We want to add a robot mower to the web shop: camera-guided, no boundary wire, for owners of lawns up to 600 m² who will unpack it and set it up alone. It should get over the whole lawn at least every two days, drive itself to its dock and charge there. The dock is a separate job and will be built to suit your mower. I need a 160 mm cut, 2.5 hours on a charge, slopes of 30%, and a cutting height the owner can set by hand from 25 to 55 mm or wider. It lives outdoors, so IP25.

Keep it under 500 mm long, 380 wide and 260 high, and under 8 kg. People will carry it in one hand; allow a 140 N jerk on whatever they hold. It needs a big stop control on top that survives a 60 N push, and the blades must stand still within 2 seconds of a stop or a lift. It has to pass EN 50636-2-107. It travels by courier, so expect 0.8 m drops in the carton, and nothing may arrive loose or switched on. Owners change blades with a hand tool. Our returns bench must be able to swap a wheel, battery or board without breaking anything.

Plan on 30,000 a year. We have our own assembly hall and toolroom. Regular suppliers cover sheet metal, castings, plastics, rubber, turned and milled parts, springs, fasteners, extrusions, forgings, coatings, circuit boards and looms, and we buy motors and cells from catalogues.

**Design reasoning**

## What the lawn and the courier ask for

- **Climbing.** I allow 7 kg. On 30% the slope takes 7 × 9.81 × 0.287 = 20 N, and grass drag at 0.1 of the weight adds 7 N.
- **Energy.** At an average of 30 W, 2.5 hours takes 75 Wh.
- **Carrying.** 140 N is twice the weight.
- **Courier.** I assume 50 g reaches the chassis in a drop. A 0.62 kg battery then pulls with 304 N.

## Where the wheels, blades and eyes go

| Choice | Taken | Rejected | What settles it |
|---|---|---|---|
| Driven wheels | at the nose, one caster behind | at the tail, caster in front | a front caster fills the space of the docking port under the camera |
| Height setting | the cutter slides | the whole mower rises | the knob lifts 8 N instead of 69 N |
| Blades | three that swing | one rigid bar | a stone meets one 2.6 g blade, about 0.4 J, instead of the whole rotor's 7 J |
| Battery | 12 cells, 86 Wh | 6 cells, 43 Wh | six last 1.4 hours |
| Weather | sealed hull inside an unsealed shell | sealed outer shell | the shell has joints at camera, knob, console and handle |
| Collision | wheel current and accelerometer | floating shell | no springs or moving skin, but bumps must be tuned |

The cutter sits 98 mm behind the axle. The battery lies between cutter and caster, where it weighs the tail down. The lens is 180 mm above the ground and looks 35° down, so its axis meets the lawn 257 mm ahead. A hood leans out over it. Two ultrasonic heads back it up.

The price of front drive is grip uphill. With the centre of gravity estimated 68 mm behind the axle and 115 mm high, and the caster trailing at 266 mm, the driven wheels carry 1 − (68 + 0.30 × 115) / 266 = 61%. They need a friction of 0.30 / 0.61 = 0.49, and the caster's drag brings that to about 0.55. Hence 204 mm tyres with two staggered rows of 24 lugs.

## Driving

27 N at a 102 mm radius is 2.8 N m for both wheels. Each 42 mm planetary gearmotor is rated at 3.9 N m, so one alone can do it in a turn. At 33 rpm the mower runs 0.35 m/s.

The motors are 111.5 mm long and lie end to end, with 19 mm between them for their leads. That largely sets the width. Each is screwed to a flange that goes on from outside, with an O-ring behind it and a lip seal on the shaft. The wheel's middle is 30 mm outside the gearbox face, so the bearings' radial rating must be confirmed with the supplier.

An aluminium hub takes the torque on a broached flat. The same hub serves the blade disc, so one turned part is used three times.

## Cutting without reaching fingers

A 50 W motor turns the disc at 2,600 rpm and is rated at 0.16 N m there. Each blade pulls with 0.0026 × 0.062 × 272² = 12 N. With a rotor inertia of about 2 × 10⁻⁴ kg m², braking at 0.16 N m takes 0.0002 × 272 / 0.16 = 0.34 s.

The guard over the blades moves with the cutter. A rim on it, 4 mm below the blades, would hang 56 mm above the lawn at the 60 mm setting, and a hand would fit under it. So the rim is a piece of its own, the finger guard, which four screws hold to the tub's belly. Its foot stays 16 mm above the lawn at every setting: 4 mm below the blades at 20 mm, and 44 mm below them at 60 mm.

Grass comes in through a comb in front, with gaps of 8 to 9 mm. Its 13 teeth run fore and aft, so that tall grass isn't pressed down ahead of the blades. They are 58 mm long and 18 mm deep, and 10 N sideways at the foot bends one by about 1.5 mm. Sides and back are closed, and the cut grass bends under the back. Fences at the sides are meant to keep fingers out and act as skids, 14 mm above the lawn. All this costs clearance over bumps and some drag in long grass, both to be tested.

## Setting the height

The carriage slides on two 8 mm rods, 120 mm behind the spindle. Its weight tips it with 8 × 120 / 52 = 18 N at each end of the 52 mm sleeves, which costs about 6 N of friction. The rods stand nearly abreast of the nut, so its push adds little tipping.

A screw of 48 mm lead covers 20 to 60 mm in 300°, with a notch every 75°. Lifting 14 N takes 14 × 48 / 2π = 107 N mm before thread friction. So steep a thread can run back; the notches hold it. A rubber bellows closes the gap around the moving motor cup.

## Stopping and noticing a lift

The stop button's switch cuts the supply of all three motors in hardware. The blade motor's gate drivers stay live, so they can still brake. When the tail is lifted, the caster drops 6 mm and takes its magnet away from a Hall sensor above the unbroken floor. An optical sensor watches the ground under the nose.

## Pieces and how they are made

At 30,000 a year nearly every shaped piece earns a mould, so walls are even and faces have draft.

| Pieces | Material | Process |
|---|---|---|
| Shell, deck, console, handle, front panel, bezel, lens ring, knob, dial, stop button, wheel covers and rings | ASA, for sun | injection moulded |
| Tub, carriage, guard, finger guard, wheel cores, battery clamps, bellows ring | PP-GF30 | injection moulded; the carriage's guide holes drilled |
| Upper chassis; port | PC-ABS; PC-ABS V0 | injection moulded |
| Motor flanges, blade disc, caster bracket and fork; caster wheel | PA6-GF30; PA6 | injection moulded |
| Height screw | acetal | injection moulded, four side jaws |
| Tyres | TPE that bonds to PP | moulded over the cores |
| Bellows; stop boot | EPDM; silicone | rubber moulded |
| Hubs | aluminium 6061-T6 | turned, broached, drilled |
| Heat sink | aluminium 6063-T6 | extruded, sawn |
| Blades | stainless 420 | blanked, hardened, ground |
| Blade screws; caster stem and axle | 23MnB4; stainless 304 | cold headed |
| Charging contacts; detent spring | phosphor bronze; stainless 301 | stamped and bent |
| Stop spring | stainless 304 | coiled |
| Gaskets and pads; window | foam; PC | die cut |
| Six boards | FR4 | etched, placed |

Tub and upper chassis shrink differently. Their ten screws therefore sit in slots that point at the height screw, where the two must line up. A 3 mm sponge cord in a 2 mm groove seals them, squeezed by a third.

Motors, battery, camera, vision module, display, switches, seals and fasteners are bought.

## Looms

Most looms run inside the hull; those of the camera, display, ultrasonic heads and rain pins start under the deck. They plug into the boards. The cutter's two have slack for 40 mm of travel. Two more pass the upper chassis with their plugs on, then split grommets close round them. Spare length lets the top be lifted and unplugged.

## Building it and opening it again

The tub takes the port, front panel, sensors and gearmotors, then bellows, rods, battery, cutter, height screw and main board. The top is built separately and lowered on; funnels catch the rods. Ten screws from below close it, then the knob goes on. Caster, wheels, finger guard, guard and disc follow, with the blades last.

Blades come off with a 3 mm hex key. A wheel needs its cover unhooked and three screws. The main and vision boards unplug and unscrew once the top is off; the display board also needs its dial pulled off and the upper chassis unscrewed from the deck. The battery is the weak point: it lies under the carriage's arm, so disc, guard, knob, the whole top, height screw and carriage must come off first.

## Check against the brief

| Target | Verdict |
|---|---|
| 600 m² every two days | to be tested: 0.16 × 0.35 × 9,000 = 504 m² swept per charge; with half lost to overlap and turns, three charges |
| Finds its dock | to be tested; the port's funnel is shallow, so the camera must do most of the centring; charging takes at least 4 Ah / 2 A = 2 hours, to be tested with the dock |
| 160 mm cut | met; but 87 mm stays uncut beside a wall, and the buyer has yet to say whether owners may trim it by hand |
| 2.5 hours | to be tested: a new pack holds 86 against 75 Wh, but the blade motor at its full rating gives 44 W by itself, so the 30 W average needs light grass; above 86 / 2.5 = 34 W the pack must grow |
| 30% slope | torque met; grip on wet grass to be tested, and below 0.55 the tread or the weight on the driven wheels must change |
| Height 25 to 55 mm | met, 20 to 60; a stone under the disc may push the screw out of its notch, and clippings may pack between guard and belly, both to be tested; the detent spring must be worked out for the mower's weight on the disc |
| 500 × 380 × 260 mm | met, 442 × 334 × 229 |
| 8 kg | met by estimate, 7 kg |
| IP25 | to be tested |
| Set up alone | to be tested with owners; it arrives assembled, with a display and a dial on top |
| 140 N on the handle | to be tested: the grip's wall sees only about 7 MPa, but it pulls on the screws and the shell's posts from some 20 mm behind them, which needs its own sum before release |
| 60 N on the stop | to be tested: a push at the rim gives about 25 MPa in the stem, but it also bends the 2.5 mm floor of the deck's well, on which the guide stands; that stress is still to be calculated, and ribs added if it nears ASA's yield |
| Blades still in 2 s | 0.34 s by estimate; to be tested with the sensors' delay |
| EN 50636-2-107 | to be tested, above all reach under the finger guard at the 20 mm setting, where the blades run closest to its foot, and at 60 mm |
| 0.8 m carton drop | to be tested; a latching main switch keeps the pack off in transit; the battery clamps have yet to be checked against the 304 N |
| Blade change, returns bench | met; the battery is slow, since the cutter must come out first |

design.py (build123d, millimetres) builds the pieces and their assembly, and ends with product, the parts list, where each made piece names the folder of its shop programs. Its other words: bodies: what moves as one, the first standing still; joins: how the copies of a body hold; joints: a tree, each at 0 in the pose drawn; holds_by: the pair that keeps a setting, or hand, or load; lifted: off the floor for this move; stops: copies that meet at the end of a range; couples: gears, screws, belts and cables; followers: pushed along until they touch; rolls: how it runs on the floor; springs: their two ends; cables: drawn only; order: each copy with the way it comes from, and how far; show: about six seconds of the product at work; along: threaded on before the wire is fixed; slings: cloth or cord fast to two bodies; bends: pressed aside as the other moves; yearly: how many are made in a year; spec: the ratings, loads, sizes and flows of such a product; turn: leaves its place by turning; drives: what moves each axis; tools: tool points with their payload. Part 1 of 3:

FILE: design.py
"""Camera-guided robot lawn mower, 160 mm cut. It faces -x; the origin is on the ground under the drive axle."""
import math
from functools import cache

from build123d import *


# ---- Drive wheels (their own z points outward, 0 at the outer face)
WHEEL_R, TREAD_W, WHEEL_Y = 102, 32, 167
TYRE_R, RING_R, RIM_R, COVER_R, RING_Z = 92.5, 88.5, 87, 83, -4.6
LUGS, LUG_ROOT, LUG_TIP, LUG_PAD, LUG_LEAN = 24, 7, 3, (13.5, 1), 3  # a lug stands on a pad, and the outer row leans in
WEB_Z, WEB_T = -16, 3
COVER_Z, COVER_WALL, COVER_BEVEL, POCKET_BLEND = -1.5, 1.8, (2.4, 0.6), 0.6
BIG_POCKET = [(0, 18.5, 4), (29.5, 35, 7), (33.5, 71, 3.6), (0, 86.5, 72)]  # across, outward, corner radius
SHELF, SHELF_DEEP = [(0, 12, 4), (31, 29.5, 8), (28, 54, 3)], 3.5
SMALL_POCKET = [(5.2, 26.5, 5), (14.5, 49, 60), (18.5, 77, 2.5)]
SMALL_FLOOR = [(3.2, 48, 3), (9, 60, 25), (12, 74.5, 2)]
HOOK_W, HOOK_R, HOOK_BARB, HOOK_PLAY, HOOK_AT = 12, 82, 0.7, 0.25, (354, 114, 234)
WHEEL_TURN = {-1: -1.5, 1: 4}

# ---- Shell: side profiles (x, z) from the nose to the tail, plans (x, y), front views (y, z)
SHELL_WALL, SEAM = 3, 0.3
NOSE_SWEEP, NOSE_HALF, TAIL_SWEEP = 15.5, 122, 11
CREST = [(-107, 36), (-111.2, 57), (-112, 80), (-111.3, 110), (-110.3, 135), (-108.8, 158), (-104.5, 175), (-94, 188), (-78, 195.5), (-55, 199.3),
         (-20, 201), (20, 200), (70, 196.5), (130, 191.5), (190, 189), (240, 185.5), (269, 178.5), (287, 164), (294.5, 143), (297.2, 118), (298.4, 92), (299.4, 66)]
SHOULDER = [(-100, 115), (-98.5, 138), (-92, 158), (-77, 177), (-52, 191), (-15, 197.5), (20, 196), (55, 189), (85, 175), (103, 150), (109, 115)]
SHOULDER_RISE = [(-104, 115), (-103.5, 139), (-102.5, 162), (-92, 184), (-58, 196.5), (-15, 198.5), (20, 197), (55, 190), (85, 175), (103, 150), (109, 115)]
ARCH = [(-108.5, 60), (-107.5, 97), (-106.3, 128), (-103, 149), (-92, 169), (-74, 186.5), (-53, 202), (-25, 214), (3, 217.3), (35, 213.5), (63, 203.5), (87, 188.5),
        (106, 169), (121, 147), (138, 118), (153, 89), (168, 67), (186, 54.5), (207, 50.5), (240, 50), (280, 50), (325, 50)]
ARCH_FLARE = 1.5
WHEEL_WELL = [(-92, 20), (-90.8, 100), (-88.5, 138), (-81.5, 164), (-69, 182), (-50, 197), (-24, 208.7), (3, 212), (34, 208.3), (61, 198.3), (83, 180), (100, 152), (108, 115), (111, 70), (113, 20)]
VALLEY = [(0, 143.5), (30, 143.5), (58, 144), (80, 146.5), (95, 152), (106.5, 163), (112, 180), (114.4, 202), (115.3, 228)]
WELL_WALL = [(112.7, 220), (116.2, 220), (115.4, 157.5), (113.5, 157.5)]
SKIRT = [(-118, 118.6), (-95, 122.8), (-50, 131), (0, 136.5), (55, 137), (110, 134.5), (160, 130.5), (207, 125), (250, 113.5), (283, 90), (304, 55), (311, 22), (312, 0)]
SKIRT_Z, SKIRT_DRAFT, SKIRT_TOE, SKIRT_SEAM = 35, 0.7, [(118, 27), (155, 35)], SKIRT[7]
STEP_LOW = [(80, 78), (150, 76), (168, 66), (186, 54.5), (207, 50.5), (240, 50), (320, 50)]
STEP_HIGH = [(80, 124), (130, 121), (150, 108), (175, 93), (200, 84.5), (230, 81), (320, 80)]
STEP_IN, FLANK_IN, FLANK_TOP, FLANK_R = 8, 16, 184, 24
SPINE = [(-120, 56), (-100, 56.5), (-80, 58), (-60, 63), (-35, 76), (-10, 94), (15, 112), (40, 118), (65, 115), (100, 103), (135, 95), (190, 91), (240, 86), (272, 76), (305, 56)]
BROW = [(123, 86, 0), (118, 99, 10), (109, 131, 20), (56.3, 137, 9), (55, 150, 0)]
PANEL_SEAM = [(138, 91, 0), (114.5, 91, 8), (103, 128.5, 17), (45, 133, 300)]
CAMERA_GAP = [(-116, 52), (-82, 43)]
CAMERA_GAP_Z, SILL_X, SILL_T = 140.5, -95, 2

# ---- Front panel and port
PANEL_WALL, PANEL_Z, PANEL_BACK = 2.5, 45, -90.5
MOUTH = (-112.6, [(80.5, 71.3, 9), (70.5, 126, 9)])
THROAT = (-95, [(42, 89.5, 8), (41.5, 122, 8)])

# ---- Deck: x, half width at the foot, the side's bulge, half width at the top, height of the edge, crown, corner
DECK_WALL, DECK_FOOT_Z = 2.5, 140
DECK = [(-136, 39, 4, 21.5, 201, 2.8, 8), (-118, 42, 4, 24.5, 208, 2.8, 8), (-100, 49, 3, 29, 212.6, 2.3, 8), (-80, 60, 2, 38, 213.4, 1.6, 6), (-58, 72, 1, 51.5, 212.4, 1, 4.5),
        (-35, 83, 0.3, 67, 211.4, 0.6, 4), (-10, 98, 0.3, 86, 210.4, 0.5, 4), (15, 112, 0.3, 103, 209.8, 0.4, 4), (40, 116, 0.3, 107.5, 209.7, 0.4, 4), (65, 113, 0.3, 105, 209.7, 0.4, 4),
        (100, 104, 0.3, 96, 209.7, 0.4, 4), (135, 96, 0.3, 88, 209.7, 0.4, 4), (165, 93.5, 0.3, 85.5, 209.7, 0.4, 4), (200, 91, 0.3, 83, 209.7, 0.4, 4), (235, 87.5, 0.3, 79.5, 209.7, 0.4, 4), (270, 83, 0.3, 75, 209.7, 0.4, 4)]
HOOD_RIM = [(-131.5, 218), (-128.5, 199), (-123.5, 181), (-116, 163.5), (-106, 141)]
HOOD_FOOT = [(-140, 162), (-78, 167.5)]
REAR_DECK_X, REAR_DECK_Z = 134, 207.5
DECK_END_X, DECK_END_R = 263, 155
PLINTH, PLINTH_Z, PLINTH_SLOPE = [(-40, 23, 9), (2, 52, 30), (56, 52, 6)], 217, 2.5
POD_X, POD_Y, POD_Z, POD_R, POD_L, POD_BLEND = 20, 89, 218.6, 11, 35, 1.2
CONSOLE, CONSOLE_WALL = [(64.8, 201.5), (128, 196), (128.4, 220), (64.5, 220)], 2.2
HANDLE, HANDLE_FOOT, HANDLE_TOP = [(225, 83, 0), (284, 80, 50)], 168, 206
STOP_X, STOP_R, STOP_TOP = 10, 30, 227.2
KNOB_X, KNOB_R, KNOB_TOP, KNOB_RIBS = 230, 18.5, 216, 24
LENS_AT, LENS_TILT = (-114, 0, 179.7), 35
LENS_RING_D = 20
BEZEL_WALL, BEZEL_BACK, CHIN = 2, -101, [(34.5, 147.5, 7), (41, 170, 0), (44, 222, 0)]
PORT_WALL, PORT_BACK, TONGUE, TONGUE_Z = 2, -73, (-94, 18, 7.5), 110
LEDGE_X, LEDGE_Z, KEEL_X, KEEL_T = -85, 93, -84, 1.2
PORT_FLANGE, PORT_SCREWS = [(62, 81, 6), (62, 130.5, 6)], [(-55, 106), (55, 106)]
PANEL_SCREWS = [(y, z) for y in (-87, 87) for z in (92, 118)]
PORT_GASKET_T, PORT_GAP, PORT_BOSS_X, PORT_CUP_D = 2, 1.35, -91.5, 6.8
CONTACT_T, CONTACT_W, CONTACT_Y, CONTACT_FOOT_X, CONTACT_SCREW_Y = 0.5, 8, 18.4, -64, 27
CONTACT_LEG, CONTACT_FOOT, CONTACT_BEND = CONTACT_FOOT_X - TONGUE[0] - 0.5, CONTACT_SCREW_Y - CONTACT_Y + 5, 1

# ---- Screws in plastic: pilot holes, clearance holes and bosses by screw size
PILOT, CLEAR, BOSS = {2.2: 1.7, 2.9: 2.3, 3.5: 2.8}, {2.2: 2.5, 2.9: 3.2, 3.5: 3.8}, {2.2: 4.4, 2.9: 6, 3.5: 7.2}
SEAL_WASHER, BONDED_SEAL = (3.6, 7, 1), (4.1, 7.2, 1)  # screws that pass the hull have a sealing washer

# ---- Chassis tub and upper chassis
TUB = [(-85.5, 112, 20), (82, 112, 60), (135, 96, 60), (263, 72, 42)]
TUB_WALL, TUB_DRAFT, RIM_Z, RIM_T, RIM_W = 3, 1, 140, 4.2, 5.5
NOSE_FLOOR, MID_FLOOR, TAIL_FLOOR = 47, 77, 118
FLOOR = [(-100, NOSE_FLOOR, 0), (9, NOSE_FLOOR, 7), (10, MID_FLOOR, 4), (229, MID_FLOOR, 7), (230.5, TAIL_FLOOR, 4), (280, TAIL_FLOOR, 0), (280, 160, 0), (-100, 160, 0)]
TUNNEL = [(81, 40, 0), (80, MID_FLOOR, 4)]  # over the width of the cut the belly stands clear of the grass
CASTER_BAY = [(213, 46, 8), (290, 46, 0)]
SEAL_D, SEAL_AT, GROOVE_W, GROOVE_DEEP = 3, 1.3, 4.2, 2
LUGS_OF_RIM = [(x, s * y, s * turn) for x, y, turn in [(-56, 121.5, 90), (52, 121.5, 90), (150, 102.8, 79), (208, 92, 79), (263, 66.5, 35)] for s in (-1, 1)]
EARS = [(x, y) for x, y, _ in LUGS_OF_RIM]
NOSE_PAD_X = -85.7
EAR_SLOT, SHRINK_SCATTER = 4, 0.003  # tub and upper chassis are located at the height screw; the slots of their screws point at it
PACK, PACK_SOCKET, PACK_PLUG_L, PACK_POLES = (56.5, 136, 37.6), (13.6, 5.2, 5), 10, (-3.5, 0, 3.5)  # twelve 18650 cells, 3 x 2 x 2; an MR30 socket and its plug
PACK_X, PACK_Z, PACK_LEAD, PACK_STOP_Y = 180.4, MID_FLOOR + TUB_WALL, (-58, 20), 42  # the pack lies between cutter and caster, and weighs the tail down
PAD, PAD_GAP, PAD_AT = (22, 9, 2), 1.4, (3, 63)
HOLDER, HOLDER_X, HOLDER_T, HOLDER_SCREWS = (-18, 18, 58, 79), 172, 3, [(x, 73.8) for x in (-12, 12)]
HOLDER_Z = PACK_Z + PACK[2] + PAD_GAP
MAIN_SWITCH_AT, GROUND_SENSOR_AT, PANEL_THREAD = (-42, 40), (-46, 0), 16
SPIGOT_H, SPIGOT_PLAY, SPIGOT_LEAD = 7, 0.8, 6
LID_WALL, LID_FLANGE, LID_LOW, LID_TOP, TURRET_TOP = 2.5, 3, 156, 178, 193
LID_BOX, TURRET = [(-72, 46, 14), (-22, 72, 30), (170, 74, 60), (243, 70, 16)], [(194, 29, 8), (257.6, 29, 27)]
DECK_SEATS = [(x, s * y, z) for x, y, z in [(-56, 30, 199.6), (150, 58, 191.2), (222, 44, 187.8)] for s in (-1, 1)]
SEAT_T, HANDLE_SEAT_FOOT, HANDLE_SEATS = 4.5, 168, [(264, s * 52, 191) for s in (-1, 1)]
ROOF_WINDOWS = [[(-24, 54, 12), (60, 54, 6), (64, 63, 6), (137, 63, 8)], [(-86, 20, 0), (-70, 20, 6)]]
GRIP, GRIP_Z = [(190, 34, 8), (268, 34, 0), (272, 42, 0), (310, 42, 0)], 147
GROMMETS, GROMMET_HOLE, LOOM_D, BREATHER_AT = [(-50, 0), (44, 18)], 20, 4, (40, -60)  # an eight-way plug passes the grommet's hole

# ---- Drive: 42 mm gearmotor with a 25 mm pilot and four M4 on a 35 mm circle
GEAR_D, GEAR_L, GEAR_MOTOR_L, GEAR_PILOT, GEAR_PCD, GEAR_SHAFT_L = 42, 53.5, 58, 25, 35, 29
GEAR_LEAD = (8, 0)  # the lead leaves the rear face, and goes through the collar ahead of the motor
SHAFT_D, SHAFT_FLAT, FLAT_L, SHAFT_TAP, END_WASHER = 8, 3, 16.6, 10, (4.3, 12, 1)  # a hub sits between the flat's shoulder and a washer on the shaft's end
MOTOR_FACE_Y, FLANGE_T, FLANGE_EAR_R, FLANGE_EARS = 121, 4, 32, (30, 150, 270)
LIP_SEAL, GEAR_SEAL, GEAR_SEAL_SEAT, COLLAR_D = (16, 5), (43, 2), (48.2, 1.5), 52  # a shaft seal 8 x 16 x 5, and an O-ring between flange and collar
HUB_FLANGE_D, HUB_FLANGE_T, HUB_D, HUB_L, HUB_PILOT, HUB_PCD, HUB_SET_Z, HUB_NOSE = 32, 6, 18, 15, 14, 24, -10.5, 2
HUB_SCREWS, HUB_BORE, HUB_FLAT, HUB_LEAD_IN, SET_SCREW_L = (90, 210, 330), 8.04, 3.03, 0.4, 6

# ---- Cutter (its own z is 0 under the blades)
CUT_X, CUT_Z, CUT_TRAVEL, CUT_R = 98, 40, 20, 80
BLADE_L, BLADE_W, BLADE_T, BLADE_AT, BLADE_HOLE, BLADE_EDGE = 35, 18, 0.6, 54, 5.8, 20
BLADE_PLACES = (30, 150, 270)
BLADE_TIP = round(math.sqrt(CUT_R ** 2 - (BLADE_W / 2) ** 2) - BLADE_AT, 1)
PIVOT_HEAD, PIVOT_SHOULDER, PIVOT_THREAD = (10, 2.4), (5.5, 1.4), 7.6
DISC_R, DISC_T, DISC_FACE_Z = 62, 2.8, 9
INSERT_L, INSERT_KNURL, INSERT_HOLE, INSERT_BOSS = 8, 6.3, 5.6, 12.6  # a heat-set insert M4
GUARD_R, GUARD_WALL, GUARD_SCREW_R, GUARD_ROOF = 82, 2.8, 26, 14.5
COMB_R, COMB_WALL, COMB_FOOT, COMB_PLATE, COMB_CHEEK = 84, 2, 16, 3, 60  # the finger guard hangs from the belly, and the guard moves up and down inside it
TOOTH_T, TOOTH_DEEP, TOOTH_PITCH, TEETH = 3, 18, 12.3, 13  # grass comes in through a comb that a finger doesn't pass
FENCE_Y, FENCE_HALF, FENCE_FOOT, FENCE_RAMP = 100, 40, 14, (18, 14)
COMB_SCREWS = [(x, s * y) for x, y in ((-72, 4.5 * TOOTH_PITCH), (34, 86)) for s in (-1, 1)]  # the front ones sit between two teeth
CUP_R, CUP_WALL, CUP_Z, SPINDLE_FACE_Z, ARM_Z, ARM_T = 32, 2.5, 26.5, 30, 111.5, 3
ARM_RIBS, ARM_RIB_T, ARM_RIB_H = [((8, 29.5), (118, 63.3)), ((22, 21), (114, 56.4)), ((29.5, 8), (118, 52.7))], 2, 12
SPINDLE_D, SPINDLE_L, SPINDLE_PILOT, SPINDLE_PCD = 42, 55, 20, 30
SPINDLE_SEAL, SPINDLE_GROOVE = (38, 1.5), (18.8, 20.9, 1.15)  # an O-ring under the motor's face; its groove's radii and depth
LIMITER = (4.3, 5.5)  # steel sleeves take the pull of the motor's screws
RODS, ROD_D, ROD_Z, ROD_L, ROD_PRESS = [(120, -58), (120, 58)], 8, 60.7, 120, 0.08  # the rods stand abreast of the half nut, so that its push doesn't cock the carriage
SLEEVE_D, SLEEVE_Z, SLEEVE_BORE = 14, 62.5, 8.3  # sleeves and thread are greased
CHIMNEY_R, CHIMNEY_TOP, BELLOWS_T, CLAMP_SCREW_R = 46.5, 106, 1.2, 56
BELLOWS_FOLDS, BELLOWS_R, BEAD_W, BEAD_H = 3, (35.5, 44), 1.2, 0.25  # a narrow bead squeezes each lip of the bellows
CLAMP_Z, CLAMP_T, CLAMP_EARS, GUARD_TOP = CHIMNEY_TOP + BELLOWS_T, 2.8, range(30, 360, 60), CUP_Z - BELLOWS_T
LEAD, STARTS, THREAD_R, THREAD_ROOT_R, THREAD_Z = 48, 6, 22, 19.8, (134, 190)
BARREL_Z, BARREL_BORE_R, NUT_Z, POST_Z = 131, 17.8, (114.5, 128), 138
NUT_X = KNOB_X - CUT_X
SETTINGS = 5
SETTING_TURN = 360 * 2 * CUT_TRAVEL / LEAD / (SETTINGS - 1)
SPINDLE_TOP, KNOB_HUB_Z, KNOB_HOLE = 210.8, 199.6, 17  # the spindle's O-ring goes in through the deck, and the knob keeps it down
DETENT_R, DETENT_TURN, DETENT_Z, DETENT_T, DETENT_W, DETENT_SCREW, DETENT_PIN = 19.6, -20, 127, 0.6, 10, 26, 32.5
DETENT_RISE, DETENT_BEND, DETENT_TIP = 6.2, 2.4, 3.2

# ---- Caster
CASTER_X, CASTER_R, CASTER_W, TRAIL, CASTER_DROP, CASTER_TURN = 246, 35, 26, 20, 6, 180
CROWN_Z, COLLAR_Z, BRACKET_Z, STEM_TOP = 73, 85, (88, 103), 117.3
AXLE_D, FORK_IN, FORK_OUT = 6, 14, 17.8
FORK_SWING_R = 31.5  # the fork's corners are rounded off, so that it swings inside the tub's bay
STEM_D, BUSH_SEAT = 7.85, 9.92  # the stem still drops freely when a tight seat closes the 8 x 10 bushes up
STEM_CLIP, AXLE_CLIP = (6, 12, 0.7), (5, 11, 0.7)  # DIN 6799: groove, outside, thickness
STEM_GROOVE_Z, STEM_END_D = BRACKET_Z[1] + 1 + CASTER_DROP, 7.4  # the end is stepped down, so that the clip's groove can be rolled
AXLE_GROOVE_Z, CLIP_WINDOW, CLIP_SILL = 2 * FORK_OUT + 0.4, 14, 108
BRACKET_SCREWS = [(x, y) for x in (-22, 4) for y in (-38, 38)]

# ---- Controls and boards
STOP_TRAVEL, STOP_FLOOR, STOP_STEM_Z, STOP_GUIDE_TOP, STOP_GUIDE_D = 3, 208, 202.7, 219, 14
STOP_CEILING, STOP_SKIRT_Z, STOP_WASHER = STOP_TOP - 2, STOP_FLOOR + STOP_TRAVEL + 1, (4.3, 20, 1.2)
STOP_SPRING_L, STOP_SPRING_D, STOP_WIRE, BOOT_T = STOP_CEILING - STOP_FLOOR, 26, 1.3, 1
DIAL_X, DIAL_R, LCD_X, LCD_Z, LCD_HOLES = 77, 10, 103, 198.4, (31, 75)
CONSOLE_SCREWS, CONSOLE_SEAT_Z, CONSOLE_OPENING = [(x, y) for x in (75, 119) for y in (-54, 54)], 199, (71, 121.8, -41, 41)
CONSOLE_GAP, CONSOLE_FOAM_T, CONSOLE_FOAM_W, CONSOLE_FOAM_Z = 1.25, 2, 3, 206.5
CONSOLE_RIB_T, CONSOLE_RIB_Z = 1.1, 200  # two ribs keep the console from bowing off its gasket
DIAL_COLLAR_TOP, DIAL_SEAL_SEAT, SOUND_AT, SOUND_Z = 212.2, (12.7, 2.6), (77, 24), 207  # the seat is for an O-ring 9 x 2
RAIN_PINS = [(172, -6), (172, 6)]
DISPLAY_ROOM, ROOM_WALL, FOAM_T, FOAM_W, RAIN_LEAD_Y = [(-17.6, 46.2, 9), (127.3, 46.2, 3)], 1.2, 3, 7, -24
PCB_T = 1.6
MAIN_BOARD, MAIN_Z, MAIN_SCREWS = (-62, 46, -68, 68), 127, [(x, y) for x in (-54, 36) for y in (-60, 60)]
VISION_BOARD, VISION_Z, VISION_SCREWS = (-32, 28, -34, 34), 167, [(x, y) for x in (-27, 23) for y in (-29, 29)]
TOP_BOARD, TOP_Z, TOP_SCREWS = (-15, 88, -37, 37), 189.9, [(x, y) for x in (-6, 59) for y in (-16, 16)]
HALL_BOARD, HALL_SCREWS = (-14, 30, -7, 7), [(-9, 0), (17, 0)]
HALL_PLACES = [((-56, -96, 56), 0), ((-56, 96, 56), 0), ((CASTER_X, 0, 126), 90)]
PLUGS = {"battery": (-38, -60), "switch": (-38, 60), "charge": (-55, 0), "strip left": (-20, -61), "strip right": (-20, 61), "wheel left": (30, -38), "wheel right": (30, 38),
         "phases": (30, -8), "halls": (30, 8), "display": (14, 48), "vision": (14, -46), "lift": (18, 61), "ground": (-55, -48)}
VISION_PLUGS, TOP_PLUGS, HALL_PLUG = {"main": (23, 12), "camera": (-27, 0)}, {"lcd": (80, 19), "rain": (80, -24), "sonar": (36, 29), "main": (23, 16)}, (25, 0)
CAMERA_Z, CAMERA_HOLES = -17, [(-10.5, 0), (10.5, 0)]
BEZEL_SCREWS, BEZEL_TAB_Z, BACKSTOP = [(-92, -22), (-92, 22)], 197, (-82.4, 20)
VISION_CHIP, PROCESSOR, SINK = (-2, 0), (38, 1, 35, 2.4), (40, 44, 12)  # the module's board and its can: width and height of each

# ---- Bought units, from their data sheets
ENCODER_W = 12  # body width
ENCODER_DEEP = 13.2  # body length, across the rows of pins
ENCODER_H = 6.5  # from the board to the seat behind the panel
ENCODER_BUSH = 7  # bush's diameter
ENCODER_BUSH_L = 5  # bush's length
ENCODER_SHAFT = 6  # shaft's diameter
ENCODER_SHAFT_L = 15  # shaft's end above the seat
ENCODER_FLAT = 4.5  # shaft across its flat
ENCODER_FLAT_L = 7  # flat's length
ENCODER_PINS = [(-2.5, -7.5), (0, -7.5), (2.5, -7.5), (-2.5, 7), (2.5, 7)]  # pins' places: A, C, B, then the switch's two
ENCODER_LUG = 5.6  # holding lugs' distance from the axis, along x
SWITCH_L = 13.3  # case length
SWITCH_H = 6.5  # case height
SWITCH_T = 5.3  # case thickness
SWITCH_PX = -2.85  # plunger from the middle, along x
SWITCH_PD = 1.7  # plunger diameter
SWITCH_TX = [-5.08, 0, 5.08]  # terminals along x
SWITCH_TERM = (0.5, 0.9, 3.5)  # terminal thickness, width and length
SWITCH_FREE = 8.7  # plunger's top at rest, above the case's foot
SWITCH_STROKE = 2.1  # it opens after 0.8
RAIN_D = 3  # shank and drilled hole
RAIN_L = 12  # length under the head
RAIN_OVER = 3.2  # diameter over the ridges beside the grooves, before it is driven
RAIN_DK = 5.2  # head diameter
RAIN_K = 1.8  # head height
RAIN_C = 0.9  # length of the tapered tip


# ---- Drawing helpers
def tan(degrees):
    return math.tan(math.radians(degrees))


def polar(r, degrees, at=(0, 0)):
    return (at[0] + r * math.cos(math.radians(degrees)), at[1] + r * math.sin(math.radians(degrees)))


def plan(z):
    return lambda a, b: Vector(a, b, z)


def side(y):
    return lambda a, b: Vector(a, y, b)


def front(x):
    return lambda a, b: Vector(x, a, b)


def along(table, x):
    """The value at x between the rows of a table."""
    for (a, u), (b, v) in zip(table, table[1:]):
        if x <= b:
            return u + (v - u) * max(x - a, 0) / (b - a)
    return table[-1][1]


def shifted(points, d, closed=False):
    """A line of points moved by d to its right, mitred at the corners."""
    def normal(a, b):
        length = math.dist(a[:2], b[:2])
        return (b[1] - a[1]) / length, (a[0] - b[0]) / length
    n, out = len(points), []
    for i, p in enumerate(points):
        u = normal(points[i - 1], p) if i or closed else normal(p, points[1])
        v = normal(p, points[(i + 1) % n]) if i < n - 1 or closed else u
        k = d / (1 + u[0] * v[0] + u[1] * v[1])
        out.append((p[0] + (u[0] + v[0]) * k, p[1] + (u[1] + v[1]) * k))
    return out


def curve(points, at, like=None):
    """A smooth edge through points, paced like another row of points so that lofts stay fair."""
    like, run = like or points, [0]
    for a, b in zip(like, like[1:]):
        run.append(run[-1] + math.dist(a, b))
    return Edge.make_spline([at(*p) for p in points], parameters=run)


def closed(edge, *corners):
    """An edge closed by straight lines through corners."""
    path = [edge @ 1, *corners, edge @ 0]
    return Wire([edge, *(Edge.make_line(a, b) for a, b in zip(path, path[1:]))])


def both(half, axis=0):
    """A half outline and its mirror image, across its first (0) or second (1) coordinate."""
    flip = lambda p: (-p[0], *p[1:]) if axis == 0 else (p[0], -p[1], *p[2:])
    return [*half, *(flip(p) for p in half[::-1] if p[axis])]


def outline(corners, at, grow=0.0):
    """A polygon of corners (a, b, radius), grown outward."""
    area = sum(p[0] * q[1] - q[0] * p[1] for p, q in zip(corners, [*corners[1:], corners[0]]))
    corners = corners if area > 0 else corners[::-1]
    points, ends, edges = [Vector(p) for p in shifted(corners, grow, True)], [], []
    for i, p in enumerate(points):
        u, v = (points[i - 1] - p).normalized(), (points[(i + 1) % len(points)] - p).normalized()
        r = corners[i][2] if len(corners[i]) > 2 else 0
        r = r and max(r + (grow if u.cross(v).Z < 0 else -grow), 0.3)
        half = math.radians(u.get_angle(v)) / 2
        ends.append([at(q.X, q.Y) for q in ([p + u * (r / math.tan(half)), p + (u + v).normalized() * (r / math.sin(half) - r), p + v * (r / math.tan(half))] if r else [p])])
    for a, b in zip(ends, [*ends[1:], ends[0]]):
        edges += [Edge.make_three_point_arc(*a)] if len(a) > 1 else []
        edges.append(Edge.make_line(a[-1], b[0]))
    return Wire(edges)


def rectangle(a0, a1, b0, b1, r=0):
    return [(a0, b0, r), (a1, b0, r), (a1, b1, r), (a0, b1, r)]


def prism(corners, start, end, draft=0.0, grow=0.0, view=plan):
    """An outline drawn from start to end; it narrows on the way by the draft."""
    if not draft:
        return Solid.extrude(Face(outline(corners, view(start), grow)), view(end)(0, 0) - view(start)(0, 0))
    return Solid.make_loft([outline(corners, view(start), grow), outline(corners, view(end), grow - abs(end - start) * tan(draft))], ruled=True)


def block(x0, x1, y0, y1, z0, z1):
    return Solid.make_box(abs(x1 - x0), abs(y1 - y0), abs(z1 - z0), Plane((min(x0, x1), min(y0, y1), min(z0, z1))))


def peg(at, d, start, end, draft=0.0, view=plan):
    """A round pin of diameter d at start, which narrows toward end by the draft."""
    a, b = view(start)(*at), view(end)(*at)
    base = Plane(a, z_dir=b - a)
    return Solid.make_cone(d / 2, d / 2 - abs(end - start) * tan(draft), abs(end - start), base) if draft else Solid.make_cylinder(d / 2, abs(end - start), base)


def turned(profile, at=(0, 0)):
    """A profile (r, z, corner radius) revolved about an upright axis."""
    return Solid.revolve(Face(outline(profile, side(0))), 360, Axis.Z).translate((*at, 0))


def across(wire, width):
    """A side profile drawn across the mower."""
    return Solid.extrude(Face(wire), (0, width, 0))


def pair(shape):
    return [shape, shape.mirror(Plane.XZ)]


def fused(*shapes):
    return shapes[0].fuse(*shapes[1:])


def common(a, b):
    return Compound(a.intersect(b).solids())


def boss(at, screw, root, tip, view=plan):
    """A screw boss with a degree of draft."""
    return peg(at, BOSS[screw] + 2 * abs(tip - root) * tan(1), root, tip, 1, view)


def pilot(at, screw, mouth, floor, view=plan):
    """The cored hole that a screw for plastics cuts its thread in."""
    return peg(at, PILOT[screw], mouth, floor, 0.5, view)


def ring_of(r, angles, at=(0, 0)):
    return [polar(r, a, at) for a in angles]


def rib(a, b, t, root, tip):
    """A rib from a to b, t thick at its tip."""
    n = Vector(b[1] - a[1], a[0] - b[0]).normalized() * t / 2
    corners = [(a[0] + n.X, a[1] + n.Y), (b[0] + n.X, b[1] + n.Y), (b[0] - n.X, b[1] - n.Y), (a[0] - n.X, a[1] - n.Y)]
    return prism(corners, root, tip, 0.6, abs(tip - root) * tan(0.6))


def keyhole(r, ears, ear_r, at_r):
    """The sketch of a round flange with tapered ears."""
    with BuildSketch() as sketch:
        Circle(r)
        with PolarLocations(0, len(ears), ears[0]):
            Polygon((r - 6, -ear_r - 4), (at_r + 1, -ear_r + 0.2), (at_r + 1, ear_r - 0.2), (r - 6, ear_r + 4), align=None)
        with PolarLocations(at_r, len(ears), ears[0]):
            Circle(ear_r)
    return sketch.sketch


def flatted(d, flat, start, end, draft=0.0):
    """A pin with a flat on its +x side."""
    def section(z):
        less = abs(z - start) * tan(draft)
        r, x = d / 2 - less, flat - less
        y = math.sqrt(r * r - x * x)
        return closed(Edge.make_three_point_arc((x, y, z), (-r, 0, z), (x, -y, z)))
    return Solid.make_loft([section(start), section(end)], ruled=True)


def fluted(r, depth, count, start, end, draft=1.0):
    """A knob's ribbed rim."""
    step = 360 / count
    corners = [polar(radius, (k + part) * step) for k in range(count) for radius, part in ((r, -0.27), (r, 0.27), (r - depth, 0.39), (r - depth, 0.61))]
    return prism(corners, start, end, draft)


CUT = Mode.SUBTRACT
ON_BASE = (Align.CENTER, Align.CENTER, Align.MIN)


# ---- The sculpted bodies; inset gives the same body that much smaller, for walls and seams
def sweep_back(y):
    return NOSE_SWEEP * (abs(y) / NOSE_HALF) ** 2.5


@cache
def crest_body(inset=0.0):
    """The nose, roof and tail as one surface."""
    def section(y):
        points = [(x + sweep_back(y) * along([(-100, 1), (-20, 0)], x) - TAIL_SWEEP * (y / 66) ** 2 * along([(190, 0), (290, 1)], x), z) for x, z in CREST]
        edge = curve(shifted(points, inset), side(y), CREST)
        return closed(edge, Vector((edge @ 1).X, y, 10), Vector((edge @ 0).X, y, 10))
    return Solid.make_loft([section(y) for y in range(-132, 133, 33)])


def upright(half, z0, z1, draft, inset):
    """A smooth plan outline, mirrored and drawn up from z0 with draft."""
    def section(z):
        moved = shifted(both(half, 1) if not half[-1][1] else half, inset + (z - z0) * tan(draft))
        if not half[-1][1]:
            return closed(curve(moved, plan(z), both(half, 1)))
        left, right = curve(moved, plan(z), half), curve([(x, -y) for x, y in moved[::-1]], plan(z), half[::-1])
        return Wire([left, Edge.make_line(left @ 1, right @ 0), right, Edge.make_line(right @ 1, left @ 0)])
    return Solid.make_loft([section(z0), section(z1)], ruled=True)


def arch_body(inset):
    """Both wheel arches, which run back and down into the skirt's lip."""
    def section(y):
        drop = ARCH_FLARE * (136 ** 2 - y * y) / (136 ** 2 - 112 ** 2)
        points = [(x + 0.8 * sweep_back(y) * along([(-104, 1), (-72, 0)], x), z - drop * along([(165, 0), (205, 1)], z)) for x, z in ARCH]
        edge = curve(shifted(points, inset), side(y), ARCH)
        return closed(edge, Vector((edge @ 1).X, y, 15 - inset), Vector((edge @ 0).X, y, 15 - inset))
    valley = shifted(both(VALLEY[::-1])[::-1], inset)
    body = common(Solid.make_loft([section(y) for y in range(-144, 145, 36)]), upright(SKIRT, 5, 240, SKIRT_DRAFT, inset - 45 * tan(SKIRT_DRAFT)))
    edge = curve(valley, front(-130))
    return body.cut(Solid.extrude(Face(closed(edge, edge @ 1 + Vector(0, 0, 40), edge @ 0 + Vector(0, 0, 40))), (300, 0, 0)))


def shoulder_body(inset):
    """The barrel between the spine and an arch, coved up against the spine."""
    def section(y):
        k = math.exp((50 - y) / 11)
        points = [(a + (c - a) * k + 7.5 * (y / 116) ** 4 * (a < -60), b + (d - b) * k) for (a, b), (c, d) in zip(SHOULDER, SHOULDER_RISE)]
        return closed(curve(shifted(points, inset * (1 + 0.25 * k)), side(y), SHOULDER))
    return Solid.make_loft([section(y) for y in (50, 57, 65, 75, 88, 103, 117.8 + inset)])


def flank_body(inset):
    """The tail's wall, with its two swept steps and round shoulder."""
    path, low, high = curve(both(SKIRT, 1), plan(0)), curve(STEP_LOW, plan(0)), curve(STEP_HIGH, plan(0))
    heights = [[((e @ (k / 60)).X, (e @ (k / 60)).Y) for k in range(61)] for e in (low, high)]

    def section(t):
        p, way = path @ t, path % t
        inward = Vector(way.Y, -way.X, 0)
        a, b = (along(h, p.X + 4 * inward.X) for h in heights)
        top = FLANK_TOP - along([(170, 0), (245, 4), (300, 13)], p.X)
        frame = [(1.4, 20), (1.8, a - 0.8), (STEP_IN - 0.4, a + 1.2), (STEP_IN, a + 9), (STEP_IN + 0.7, b), (FLANK_IN - 0.4, b + 2), (FLANK_IN, b + 11),
                 (FLANK_IN + 1.7, top - FLANK_R), (FLANK_IN + 2.4, top - 1), (FLANK_IN + 2 + FLANK_R, top), (58, top + 0.6)]
        q = [p + inward * o + Vector(0, 0, z) for o, z in shifted(frame, inset)]
        foot = Vector(q[10].X, q[10].Y, q[0].Z)
        line, bend = Edge.make_line, Edge.make_bezier
        return Wire([line(q[0], q[1]), bend(*q[1:4]), line(q[3], q[4]), bend(*q[4:7]), line(q[6], q[7]), bend(*q[7:10]), line(q[9], q[10]), line(q[10], foot), line(foot, q[0])])
    first = 0.2 - inset / 1000
    return Solid.make_loft([section(first + (1 - 2 * first) * k / 26) for k in range(27)])


@cache
def shell_body(inset=0.0):
    brow = prism(both([(BROW[0][0], 60, 0), *BROW]), -125, -86, grow=-inset, view=front)
    spine = common(crest_body(inset), upright(SPINE, 70, 215, 1.5, inset - 125 * tan(1.5)))
    parts = [spine, arch_body(inset), flank_body(inset), *pair(shoulder_body(inset)), prism(both([(60, 85, 0), (270, 82, 60)], 1), 8 - inset, 100, grow=inset)]
    return fused(*parts, *([] if inset else [common(crest_body(), brow)]))


def panel_outline():
    return both([(NOSE_HALF + 16, 10, 0), *PANEL_SEAM])


def shell_openings():
    """What is open underneath: wheel wells, the front panel's place and all below the rim."""
    rim = [(-140, 0), (330, 0), (330, SKIRT_Z), (*SKIRT_TOE[1], 60), (*SKIRT_TOE[0], 0), (-140, SKIRT_TOE[0][1])]
    return [*pair(across(closed(curve(WHEEL_WELL, side(119))), 40)), prism(panel_outline(), -140, -80, grow=SEAM, view=front), prism(rim, -160, 160, view=side)]


def camera_gap(inset=0.0):
    return Solid.make_loft([outline(both([(w - 1, CAMERA_GAP_Z, 13), (w + 1.5, 230, 0)]), front(x - inset), -1.2 * inset) for x, w in CAMERA_GAP], ruled=True)


def deck_section(row, inset, lean):
    x, foot, bulge, top, z, crown, r = row
    half = [(foot, DECK_FOOT_Z), ((foot + top) / 2 + 2 * bulge, (DECK_FOOT_Z + z) / 2), (top, z)]
    f, s, c, t = shifted([*half, (0, z + 2 * crown), (-top, z)], -inset)[:4]
    f, s, c = (Vector(x, y - inset * lean, h) for y, h in (f, s, c))
    t, r = Vector(x, 0, t[1]), max(r - 0.7 * inset, 0.8)
    a, b = c + (s - c).normalized() * r, c + (t - c).normalized() * r
    flip = lambda *points: [Vector(p.X, -p.Y, p.Z) for p in points]
    bend = Edge.make_bezier
    return Wire([bend(f, s, a), bend(a, c, b), bend(b, t, *flip(b)), bend(*flip(b, c, a)), bend(*flip(a, s, f)), Edge.make_line(*flip(f), f)])


@cache
def deck_loft(inset=0.0):
    near = [(DECK[max(k - 1, 0)], DECK[min(k + 1, len(DECK) - 1)]) for k in range(len(DECK))]
    return Solid.make_loft([deck_section(row, inset, math.hypot(1, (b[3] - a[3]) / (b[0] - a[0])) - 1) for row, (a, b) in zip(DECK, near)])


def deck_end(grow=0.0, draft=0.6):
    """All in front of the curved seam between deck and handle."""
    return fused(peg((DECK_END_X - DECK_END_R, 0), 2 * (DECK_END_R + grow + 45 * tan(draft)), 130, 240, draft), block(-150, 120, -130, 130, 130, 240))


def pod(inset):
    def section(x, r, z):
        r, foot = r - inset, 200 - inset
        a, b = polar(r, 14, (POD_Y, z)), polar(r, 166, (POD_Y, z))
        at, flare = front(x), (a[1] - foot) * tan(14)
        return closed(Edge.make_three_point_arc(at(*a), at(POD_Y, z + r), at(*b)), at(b[0] - flare, foot), at(a[0] + flare, foot))
    body = Solid.make_loft([section(POD_X - 2, POD_R, POD_Z), section(POD_X + 14, POD_R - 0.4, POD_Z - 1.2), section(POD_X + POD_L + 2, POD_R - 2, POD_Z - 7)])
    body = common(body, prism([(POD_X - 0.5, 204 - 2 * inset), (POD_X + POD_L + 1, 204 - 2 * inset), (POD_X + POD_L - 10, 234), (POD_X + 0.5, 234)], 60, 120, grow=-inset, view=side)).solid()
    return body if inset else body.fillet(POD_BLEND, body.faces().sort_by(Axis.X)[0].edges().sort_by(Axis.Z)[1:])


@cache
def deck_body(inset=0.0):
    step = [(REAR_DECK_X - 6, 214), (REAR_DECK_X + 9, REAR_DECK_Z, 12), (290, REAR_DECK_Z), (290, 230), (REAR_DECK_X - 6, 230)]
    body = common(deck_loft(inset), deck_end(-inset)).cut(prism(step, -130, 130, grow=inset, view=side))
    slope = Plane((PLINTH[0][0], 0, PLINTH_Z - inset), z_dir=(tan(PLINTH_SLOPE), 0, 1))
    plinth = prism(both(PLINTH, 1), 205 - inset, PLINTH_Z + 1, 12, 2 - inset).split(slope, Keep.BOTTOM)
    return fused(body, plinth, *pair(pod(inset)))


def hood_front(back=0.0):
    """All in front of the hood's rim, which leans out over the lens."""
    edge = curve(shifted(HOOD_RIM[::-1], back), side(-70))
    return across(closed(edge, Vector(-150, -70, 230), Vector(-150, -70, (edge @ 0).Z)), 140)


def under_deck():
    """All below the deck's lower edge, which follows the shell's crest."""
    return [crest_body(-SEAM).cut(camera_gap(SEAM)), prism([(HOOD_FOOT[0][0], 120), *HOOD_FOOT, (HOOD_FOOT[1][0], 120)], -70, 70, view=side)]


def handle_body(inset=0.0):
    body = prism(both(HANDLE, 1), HANDLE_FOOT - inset, HANDLE_TOP - inset, 7, 2 - inset)
    top = [e for e in body.edges().group_by(Axis.Z)[-1] if e.center().X > HANDLE[0][0] + 8]
    return body.fillet(7 - inset, top).cut(deck_end(SEAM + inset, -0.6))


def funnel(wall=0.0):
    (x0, mouth), (x1, throat) = MOUTH, THROAT
    flat = outline(both(mouth), front(x0 + 0.75 * wall), 0.72 * wall)
    swept = Wire([Edge.make_spline([e @ (k / 6) + Vector(sweep_back((e @ (k / 6)).Y), 0, 0) for k in range(7)]) for e in flat.edges()])
    return Solid.make_loft([flat.translate((-5, 0, 0)), swept, outline(both(throat), front(x1 - 1.3 + 0.75 * wall), 0.72 * wall)], ruled=True)


# ---- Shell, deck and trim
def shell_windows():
    return [camera_gap(), prism(both(GRIP, 1), 230, GRIP_Z, 1, 1.4), *(prism(both(w, 1), 230, 182, 1, 0.8) for w in ROOF_WINDOWS)]


def make_shell():
    with BuildPart() as shell:
        add(shell_body())
        add([peg((x, y), 13, HANDLE_SEAT_FOOT, z, 1) for x, y, z in HANDLE_SEATS])
        add(shell_body(SHELL_WALL).cut(*pair(prism(WELL_WALL, -110, 125, view=front))), mode=CUT)
        add(common(common(camera_gap(-SILL_T), prism([(-115, 130), (SILL_X - 0.6, 130), (SILL_X + 0.6, 200), (-115, 200)], -60, 60, view=side)), crest_body(SHELL_WALL / 3)))  # the sill under the camera, and its cheeks
        add(shell_openings() + shell_windows(), mode=CUT)
        x, y = SKIRT_SEAM
        add(pair(prism(rectangle(x - 0.6, x + 0.6, y - 0.8, y + 3), STEP_LOW[4][1] + 2, SKIRT_Z - 1, SKIRT_DRAFT)), mode=CUT)  # the seam in the skirt's lip
        add([peg((x, y), 13, z - SEAT_T, z, 2) for x, y, z in DECK_SEATS])
        add([peg((x, y), 8.2, HANDLE_SEAT_FOOT, z - 3, 1) for x, y, z in HANDLE_SEATS], mode=CUT)
        add([peg((x, y), CLEAR[3.5], z - 5, z + 1) for x, y, z in DECK_SEATS + HANDLE_SEATS], mode=CUT)
    return shell.part


def console_band(grow=0.0):
    return prism(CONSOLE, -130, 130, grow=grow, view=side)


def pod_bores():
    return [peg((s * POD_Y, POD_Z), 15.4, POD_X - 3, POD_X + 4, view=front) for s in (-1, 1)]


@cache
def deck_room(wall):
    """The hollow under the deck, less the wells of the stop button and the console."""
    return deck_body(wall).cut(console_band(SEAM + wall).cut(deck_loft(CONSOLE_WALL + CONSOLE_GAP + wall)), peg((STOP_X, 0), 2 * (STOP_R + 1.3 + wall), 220, STOP_FLOOR - wall, 2),
                               *(peg(p, 7.6 + 1.6 * wall, 209, CONSOLE_SEAT_Z - 0.8 * wall, 2) for p in CONSOLE_SCREWS))


def room_wall():
    """The wall round the display board and the LCD; it stands on foam, and the sensors' wires are set in its notches with silicone."""
    line, foot, top = both(DISPLAY_ROOM, 1), LID_TOP + FOAM_T - 1, PLINTH_Z
    wall = prism(line, top, foot, 0.55, ROOM_WALL / 2 + (top - foot) * tan(0.55)).cut(prism(line, foot, top, 0.55, -ROOM_WALL / 2))
    notches = [(TOP_PLUGS["sonar"][0], s * line[0][1]) for s in (-1, 1)] + [(line[1][0], RAIN_LEAD_Y)]
    return wall.cut(*(peg(p, 3, foot, foot + 2.2, 3) for p in notches))


def make_room_gasket():
    with BuildPart() as gasket:
        add(prism(both(DISPLAY_ROOM, 1), 0, FOAM_T, grow=FOAM_W / 2))
        add(prism(both(DISPLAY_ROOM, 1), 0, FOAM_T, grow=-FOAM_W / 2), mode=CUT)
    return gasket.part


def make_deck():
    hanging = [((x, y), 3.5, z, 212.4 if x < 0 else REAR_DECK_Z - 1.5) for x, y, z in DECK_SEATS] + [(p, 2.9, TOP_Z + PCB_T, STOP_FLOOR + math.copysign(1, p[0])) for p in TOP_SCREWS] + [(p, 2.9, BEZEL_TAB_Z + 2, 212.6) for p in BEZEL_SCREWS]
    with BuildPart() as deck:
        add(deck_body())
        add(deck_room(DECK_WALL), mode=CUT)
        add([*under_deck(), hood_front()], mode=CUT)
        add(common(room_wall(), deck_room(DECK_WALL / 2)))
        add(console_band(SEAM).cut(deck_loft(CONSOLE_WALL + CONSOLE_GAP)), mode=CUT)  # the console lies flush
        add([peg((STOP_X, 0), 2 * (STOP_R + 1.2), PLINTH_Z, STOP_FLOOR, 2), *(peg(p, 7.6, 209, CONSOLE_SEAT_Z, 2) for p in CONSOLE_SCREWS)], mode=CUT)
        add([peg((STOP_X, 0), STOP_GUIDE_D + 0.2, STOP_FLOOR - 1, z, 1) for z in (STOP_GUIDE_TOP, STOP_STEM_Z)])  # the button's guide, greased
        add([boss(p, screw, root, tip) for p, screw, tip, root in hanging] + [peg(p, 6.4, REAR_DECK_Z - 1.5, REAR_DECK_Z - 9, 1) for p in RAIN_PINS])
        add([pilot(p, screw, tip, root - 1.2) for p, screw, tip, root in hanging] + [peg(p, RAIN_D, 196, 210) for p in RAIN_PINS], mode=CUT)
        add(peg((STOP_X - STOP_R + 0.3, 0), 2, STOP_FLOOR - 4, STOP_FLOOR), mode=CUT)  # the well's drain
        add([peg((STOP_X, 0), 8.38, STOP_GUIDE_TOP, STOP_STEM_Z, 0.5), peg((KNOB_X, 0), KNOB_HOLE, 200, 210), *(peg(p, CLEAR[2.9], 195, 200) for p in CONSOLE_SCREWS), *pod_bores()], mode=CUT)
        add(prism(rectangle(*CONSOLE_OPENING, 1.5), 200, 212, 1), mode=CUT)  # for display, dial and buzzer
        with BuildSketch(Plane.XY.offset(REAR_DECK_Z)):  # one tick a cutting height
            with Locations((KNOB_X, 0)), PolarLocations(KNOB_R + 4.5, SETTINGS, 180 - 2 * SETTING_TURN, SETTINGS * SETTING_TURN):
                Rectangle(5, 1.2)
        extrude(amount=-0.4, mode=CUT)
    return deck.part


def console_window():
    return prism(rectangle(LCD_X - 8.5, LCD_X + 8.5, -32, 32, 2), 206, 212, -12)


def make_console():
    lcd_posts = [(LCD_X + a * LCD_HOLES[0] / 2, b * LCD_HOLES[1] / 2) for a in (-1, 1) for b in (-1, 1)]
    with BuildPart() as console:
        add(common(deck_loft(), console_band()))
        add(deck_loft(CONSOLE_WALL), mode=CUT)
        add([prism(rectangle(LCD_X - 12.5, LCD_X + 12.5, -35, 35, 1), 209, LCD_Z + 9, 2), *(boss(p, 2.2, 209, LCD_Z) for p in lcd_posts), *(boss(p, 2.9, 209, CONSOLE_SEAT_Z) for p in CONSOLE_SCREWS)])
        add([rib((x, -y), (x, y), CONSOLE_RIB_T, 209, CONSOLE_RIB_Z) for x, y in lcd_posts if y > 0])
        add([peg((DIAL_X, 0), 15.4, 209, DIAL_COLLAR_TOP, 1), peg(SOUND_AT, 11, 209, SOUND_Z, 2)])  # a collar for the dial's seal and a pad for the sound membrane
        add([console_window(), peg((DIAL_X, 0), 10.6, 205, 212), peg((DIAL_X, 0), DIAL_SEAL_SEAT[0], DIAL_COLLAR_TOP - DIAL_SEAL_SEAT[1], DIAL_COLLAR_TOP)], mode=CUT)
        add([peg(p, 1.6, 205, 212) for p in ring_of(1.7, (0, 120, 240), SOUND_AT)], mode=CUT)
        add([pilot(p, 2.2, LCD_Z, 208) for p in lcd_posts] + [pilot(p, 2.9, CONSOLE_SEAT_Z, 208) for p in CONSOLE_SCREWS], mode=CUT)
    return console.part


def make_console_gasket():
    with BuildPart() as gasket:  # soft closed-cell foam; it sticks to the deck, and the console's screws squeeze it by a third
        add(prism(rectangle(*CONSOLE_OPENING, 1.5), 0, CONSOLE_FOAM_T, grow=CONSOLE_FOAM_W))
        add(prism(rectangle(*CONSOLE_OPENING, 1.5), 0, CONSOLE_FOAM_T), mode=CUT)
    return gasket.part


def make_window():
    with BuildPart() as window:
        with BuildSketch():
            RectangleRounded(24, 69, 1.5)
        extrude(amount=1)
    return window.part


def make_dial():
    with BuildPart() as dial:  # z = 0 at the end of the encoder's shaft
        add(fluted(DIAL_R, 0.6, 18, -1.8, 1.8, 2))
        add(peg((0, 0), 2 * DIAL_R - 3.8, -2, 0, 2), mode=CUT)
        add(peg((0, 0), 9.5, 0.5, -ENCODER_FLAT_L, 0.7))
        add(flatted(6.3, 1.65, -ENCODER_FLAT_L, 0, 0.7), mode=CUT)
        for r, turn in ((ENCODER_FLAT - ENCODER_SHAFT / 2, 0), (ENCODER_SHAFT / 2, 130), (ENCODER_SHAFT / 2, 230)):  # three crush ribs grip the shaft
            add(prism([(r - 0.08, 0.2), (r - 0.08, -6.3), (r + 0.2, -6.9), (r + 0.6, -6.9), (r + 0.6, 0.2)], -0.4, 0.4, view=side).rotate(Axis.Z, turn))
    return dial.part


def make_handle():
    with BuildPart() as handle:
        add(handle_body())
        add([handle_body(DECK_WALL), crest_body(-SEAM), flank_body(-SEAM)], mode=CUT)
        add([boss((x, y), 3.5, HANDLE_TOP - 1.5, z) for x, y, z in HANDLE_SEATS])
        add([pilot((x, y), 3.5, z, HANDLE_TOP - DECK_WALL) for x, y, z in HANDLE_SEATS], mode=CUT)
    return handle.part


LENS_PLANE = Plane(LENS_AT, x_dir=(0, -1, 0), z_dir=(-math.cos(math.radians(LENS_TILT)), 0, -math.sin(math.radians(LENS_TILT))))


def lens_recess(wall=0.0):
    """The hollow in the bezel: its floor slopes out, and its back leans as the lens does."""
    x, z = LENS_AT[0], LENS_AT[2]
    back = lambda h: x + (z - h) * tan(LENS_TILT)
    profile = [(-140, 192), (back(189), 189), (back(164.5), 164.5), (-111, 151.5), (-140, 143)]
    sides = prism(both([(35.5, 140, 0), (31.5, 168, 30), (25, 196, 0)]), -130, -95, 11, 3.5 + wall, front)
    return common(prism(profile, -50, 50, grow=wall, view=side), sides)


def bezel_body(inset=0.0):
    body = common(deck_loft(DECK_WALL + SEAM + inset), prism(both(CHIN), BEZEL_BACK + inset, -135, 1.5, 0.5 - inset, front))
    return body.cut(hood_front(0.8 + inset))


def lens_outline(grow=0.0):
    """The pale ring with its two locating ears."""
    with BuildSketch() as ring:
        Circle(LENS_RING_D / 2 + grow)
        RectangleRounded(LENS_RING_D + 3.4 + 2 * grow, 6 + 2 * grow, 2)
    return ring.sketch

def make_bezel():
    hole = lens_outline(0.25).face()
    with BuildPart() as bezel:
        add(bezel_body())
        add([bezel_body(BEZEL_WALL).cut(lens_recess(BEZEL_WALL)), lens_recess()], mode=CUT)
        add(Solid.extrude((LENS_PLANE.offset(-BEZEL_WALL / 2).location * hole).translate((-6, 0, 0)), (12, 0, 0)), mode=CUT)
        for x, y in BEZEL_SCREWS:  # slotted tabs
            tab = prism(rectangle(y - 4.2, y + 4.2, BEZEL_TAB_Z, BEZEL_TAB_Z + 2), x - 36, x + 4, 0.55, 36 * tan(0.55), front)
            add(common(tab, fused(bezel_body(0.7), block(BEZEL_BACK - 3, x + 5, -28, 28, 190, 204))))
            add(prism(rectangle(x - 1.6, x + 8, y - 1.6, y + 1.6, 1.5), BEZEL_TAB_Z - 1, BEZEL_TAB_Z + 3), mode=CUT)
        chin, (end, half) = CHIN[0][1] - 0.4, BACKSTOP
        add(prism(rectangle(-half, half, chin, chin + 1.8), BEZEL_BACK - 1, end, 0.55, view=front))  # a knock on the chin goes to the upper chassis
    return bezel.part


def make_lens_ring():
    with BuildPart() as ring:  # z = 0 on the bezel's face, along the lens
        with BuildSketch(Plane.XY.offset(-BEZEL_WALL)):
            add(lens_outline(-0.5))
        extrude(amount=BEZEL_WALL + 0.6)
        add(prism(rectangle(-14, 14, -11.5, 11.5, 7), -BEZEL_WALL, -BEZEL_WALL - 1.6, 2))  # bonded behind the bezel
        add([boss(p, 2.2, -BEZEL_WALL - 1, CAMERA_Z) for p in CAMERA_HOLES])
        add([pilot(p, 2.2, CAMERA_Z, CAMERA_Z + 10) for p in CAMERA_HOLES], mode=CUT)
        Hole(7.1)
    return ring.part


def panel_body(inset=0.0):
    edge = both([(NOSE_HALF, PANEL_Z, 24), (NOSE_HALF, PANEL_SEAM[0][1], 0), *PANEL_SEAM[1:]])
    return common(crest_body(inset), prism(edge, PANEL_BACK + inset, -116, 0.7, -inset, front))


def make_front_panel():
    with BuildPart() as panel:
        add(panel_body())
        add(panel_body(PANEL_WALL).cut(common(funnel(PANEL_WALL), block(-125, THROAT[0], -100, 100, 50, 140))), mode=CUT)
        add([funnel(), prism(both(THROAT[1]), THROAT[0] - 2, -90, view=front)], mode=CUT)
        add([common(boss(p, 3.5, -105, NOSE_PAD_X, front), crest_body(1.2)) for p in PANEL_SCREWS])
        add([pilot(p, 3.5, NOSE_PAD_X, -101.5, view=front) for p in PANEL_SCREWS], mode=CUT)
    return panel.part


def under_ledge(wall=0.0):
    """What the step in the throat's floor takes away."""
    return prism([(LEDGE_X + wall, 80), (LEDGE_X + wall, LEDGE_Z - wall, 1), (PORT_BACK + 6, LEDGE_Z - wall + 0.4), (PORT_BACK + 6, 80)], -50, 50, view=side)


def make_port():
    mouth, seat, (tip, half, high) = THROAT[0] + SEAM, NOSE_PAD_X - PORT_GAP, TONGUE
    tongue = rectangle(-half, half, TONGUE_Z - high, TONGUE_Z + high, 1.5)
    screws = [(s * CONTACT_SCREW_Y, TONGUE_Z) for s in (-1, 1)]
    with BuildPart() as port:
        add([prism(both(THROAT[1]), seat - 1, mouth, 1, PORT_WALL, front), prism(both(PORT_FLANGE), seat, seat - 2.4, 2, view=front)])
        add(prism(both(THROAT[1]), seat - 1, PORT_BACK + PORT_WALL, 1.5, PORT_WALL - 0.2, front).cut(under_ledge(PORT_WALL)))
        add(prism(both(THROAT[1]), mouth, PORT_BACK, 1.5, view=front).cut(under_ledge()), mode=CUT)
        add([prism(tongue, PORT_BACK + 1, tip, 0.7, 0.2, front), prism(rectangle(-KEEL_T / 2, KEEL_T / 2, LEDGE_Z - 1, TONGUE_Z - high + 1), PORT_BACK + 1, KEEL_X, 0.7, 0.15, front)])
        add(prism(tongue, PORT_BACK + PORT_WALL, tip + PORT_WALL, 0.7, 0.2 - PORT_WALL, front), mode=CUT)
        add([peg(p, PORT_CUP_D + 3.6, seat - 1, PORT_BOSS_X - PORT_WALL, 2, front) for p in PORT_SCREWS] + [boss(p, 2.9, PORT_BACK + 1, CONTACT_FOOT_X, front) for p in screws])
        add([peg(p, PORT_CUP_D, seat, PORT_BOSS_X, 2, front) for p in PORT_SCREWS], mode=CUT)  # the cups bottom on the tub's bosses, which sets the gasket's squeeze
        add([peg(p, CLEAR[2.9], PORT_BOSS_X, PORT_BOSS_X - 3, view=front) for p in PORT_SCREWS] + [pilot(p, 2.9, CONTACT_FOOT_X, PORT_BACK + 1.4, view=front) for p in screws], mode=CUT)
        add([block(PORT_BACK - 1, PORT_BACK + 3, s * (CONTACT_Y - 0.15), s * (CONTACT_Y + 0.7), TONGUE_Z - 4.2, TONGUE_Z + 4.2) for s in (-1, 1)], mode=CUT)
    return port.part


def make_port_gasket():
    with BuildPart() as gasket:  # x across the mower, y up from the ground
        add(prism(both(PORT_FLANGE), 0, PORT_GASKET_T))
        add(prism(both(THROAT[1]), 0, PORT_GASKET_T, grow=PORT_WALL), mode=CUT)
        with Locations(*PORT_SCREWS):
            Hole(PORT_CUP_D / 2)
    return gasket.part


def make_contact():
    t, r = CONTACT_T, CONTACT_BEND
    with BuildPart() as contact:  # the foot lies on z = 0 and the blade hangs down
        add(prism([(CONTACT_FOOT, 0), (CONTACT_FOOT, t), (0, t, r + t), (0, -CONTACT_LEG), (t, -CONTACT_LEG), (t, 0, r)], -CONTACT_W / 2, CONTACT_W / 2, view=side))
        with Locations((CONTACT_SCREW_Y - CONTACT_Y, 0, t)):
            Hole(CLEAR[2.9] / 2)
    return contact.part


def make_stop_button():
    with BuildPart() as button:
        foot, ring = STOP_GUIDE_TOP + STOP_TRAVEL, STOP_GUIDE_D / 2
        add(turned([(0, STOP_TOP + 0.8), (STOP_R - 0.7, STOP_TOP - 0.3, 2.2), (STOP_R + 0.2, STOP_SKIRT_Z), (STOP_R - 2, STOP_SKIRT_Z), (STOP_R - 2.8, STOP_TOP - 2.6, 1), (14, STOP_CEILING), (0, STOP_CEILING)]))
        add(peg((0, 0), 8.24, STOP_CEILING + 0.5, STOP_STEM_Z, 0.5))
        add(turned([(ring - 1.5, STOP_CEILING + 0.5), (ring + 0.05, STOP_CEILING + 0.5), (ring - 0.05, foot), (ring - 1.4, foot)]))  # it bottoms on the guide, so a push at the rim works too
        add(pilot((0, 0), 3.5, STOP_STEM_Z, STOP_TOP - 3), mode=CUT)
        add([prism(rectangle(x - 0.9, x + 0.9, -w, w, 0.8), STOP_TOP - 0.6, STOP_TOP + 1.2, 10) for x in range(-20, 21, 5) for w in [math.sqrt(24 ** 2 - x * x)]])  # grip ribs
    return button.part


def make_stop_spring():
    with BuildPart() as spring:
        with BuildSketch():
            Circle(STOP_SPRING_D / 2)
            Circle(STOP_SPRING_D / 2 - STOP_WIRE, mode=CUT)
        extrude(amount=STOP_SPRING_L)
    return spring.part


def boot_line():
    """The middle of the boot's wall: a cuff stretched over the guide, one fold, and a cuff over the button's ring."""
    cuff, fold = (0.945 * STOP_GUIDE_D + BOOT_T) / 2, STOP_GUIDE_TOP - 0.5
    return [(cuff, STOP_FLOOR), (cuff, fold - 3.5), (cuff + 2.5, fold), (cuff, fold + 3.5), (cuff, STOP_CEILING)]


def make_stop_boot():
    with BuildPart() as boot:
        add(turned(shifted(boot_line(), BOOT_T / 2) + shifted(boot_line(), -BOOT_T / 2)[::-1]))
    return boot.part
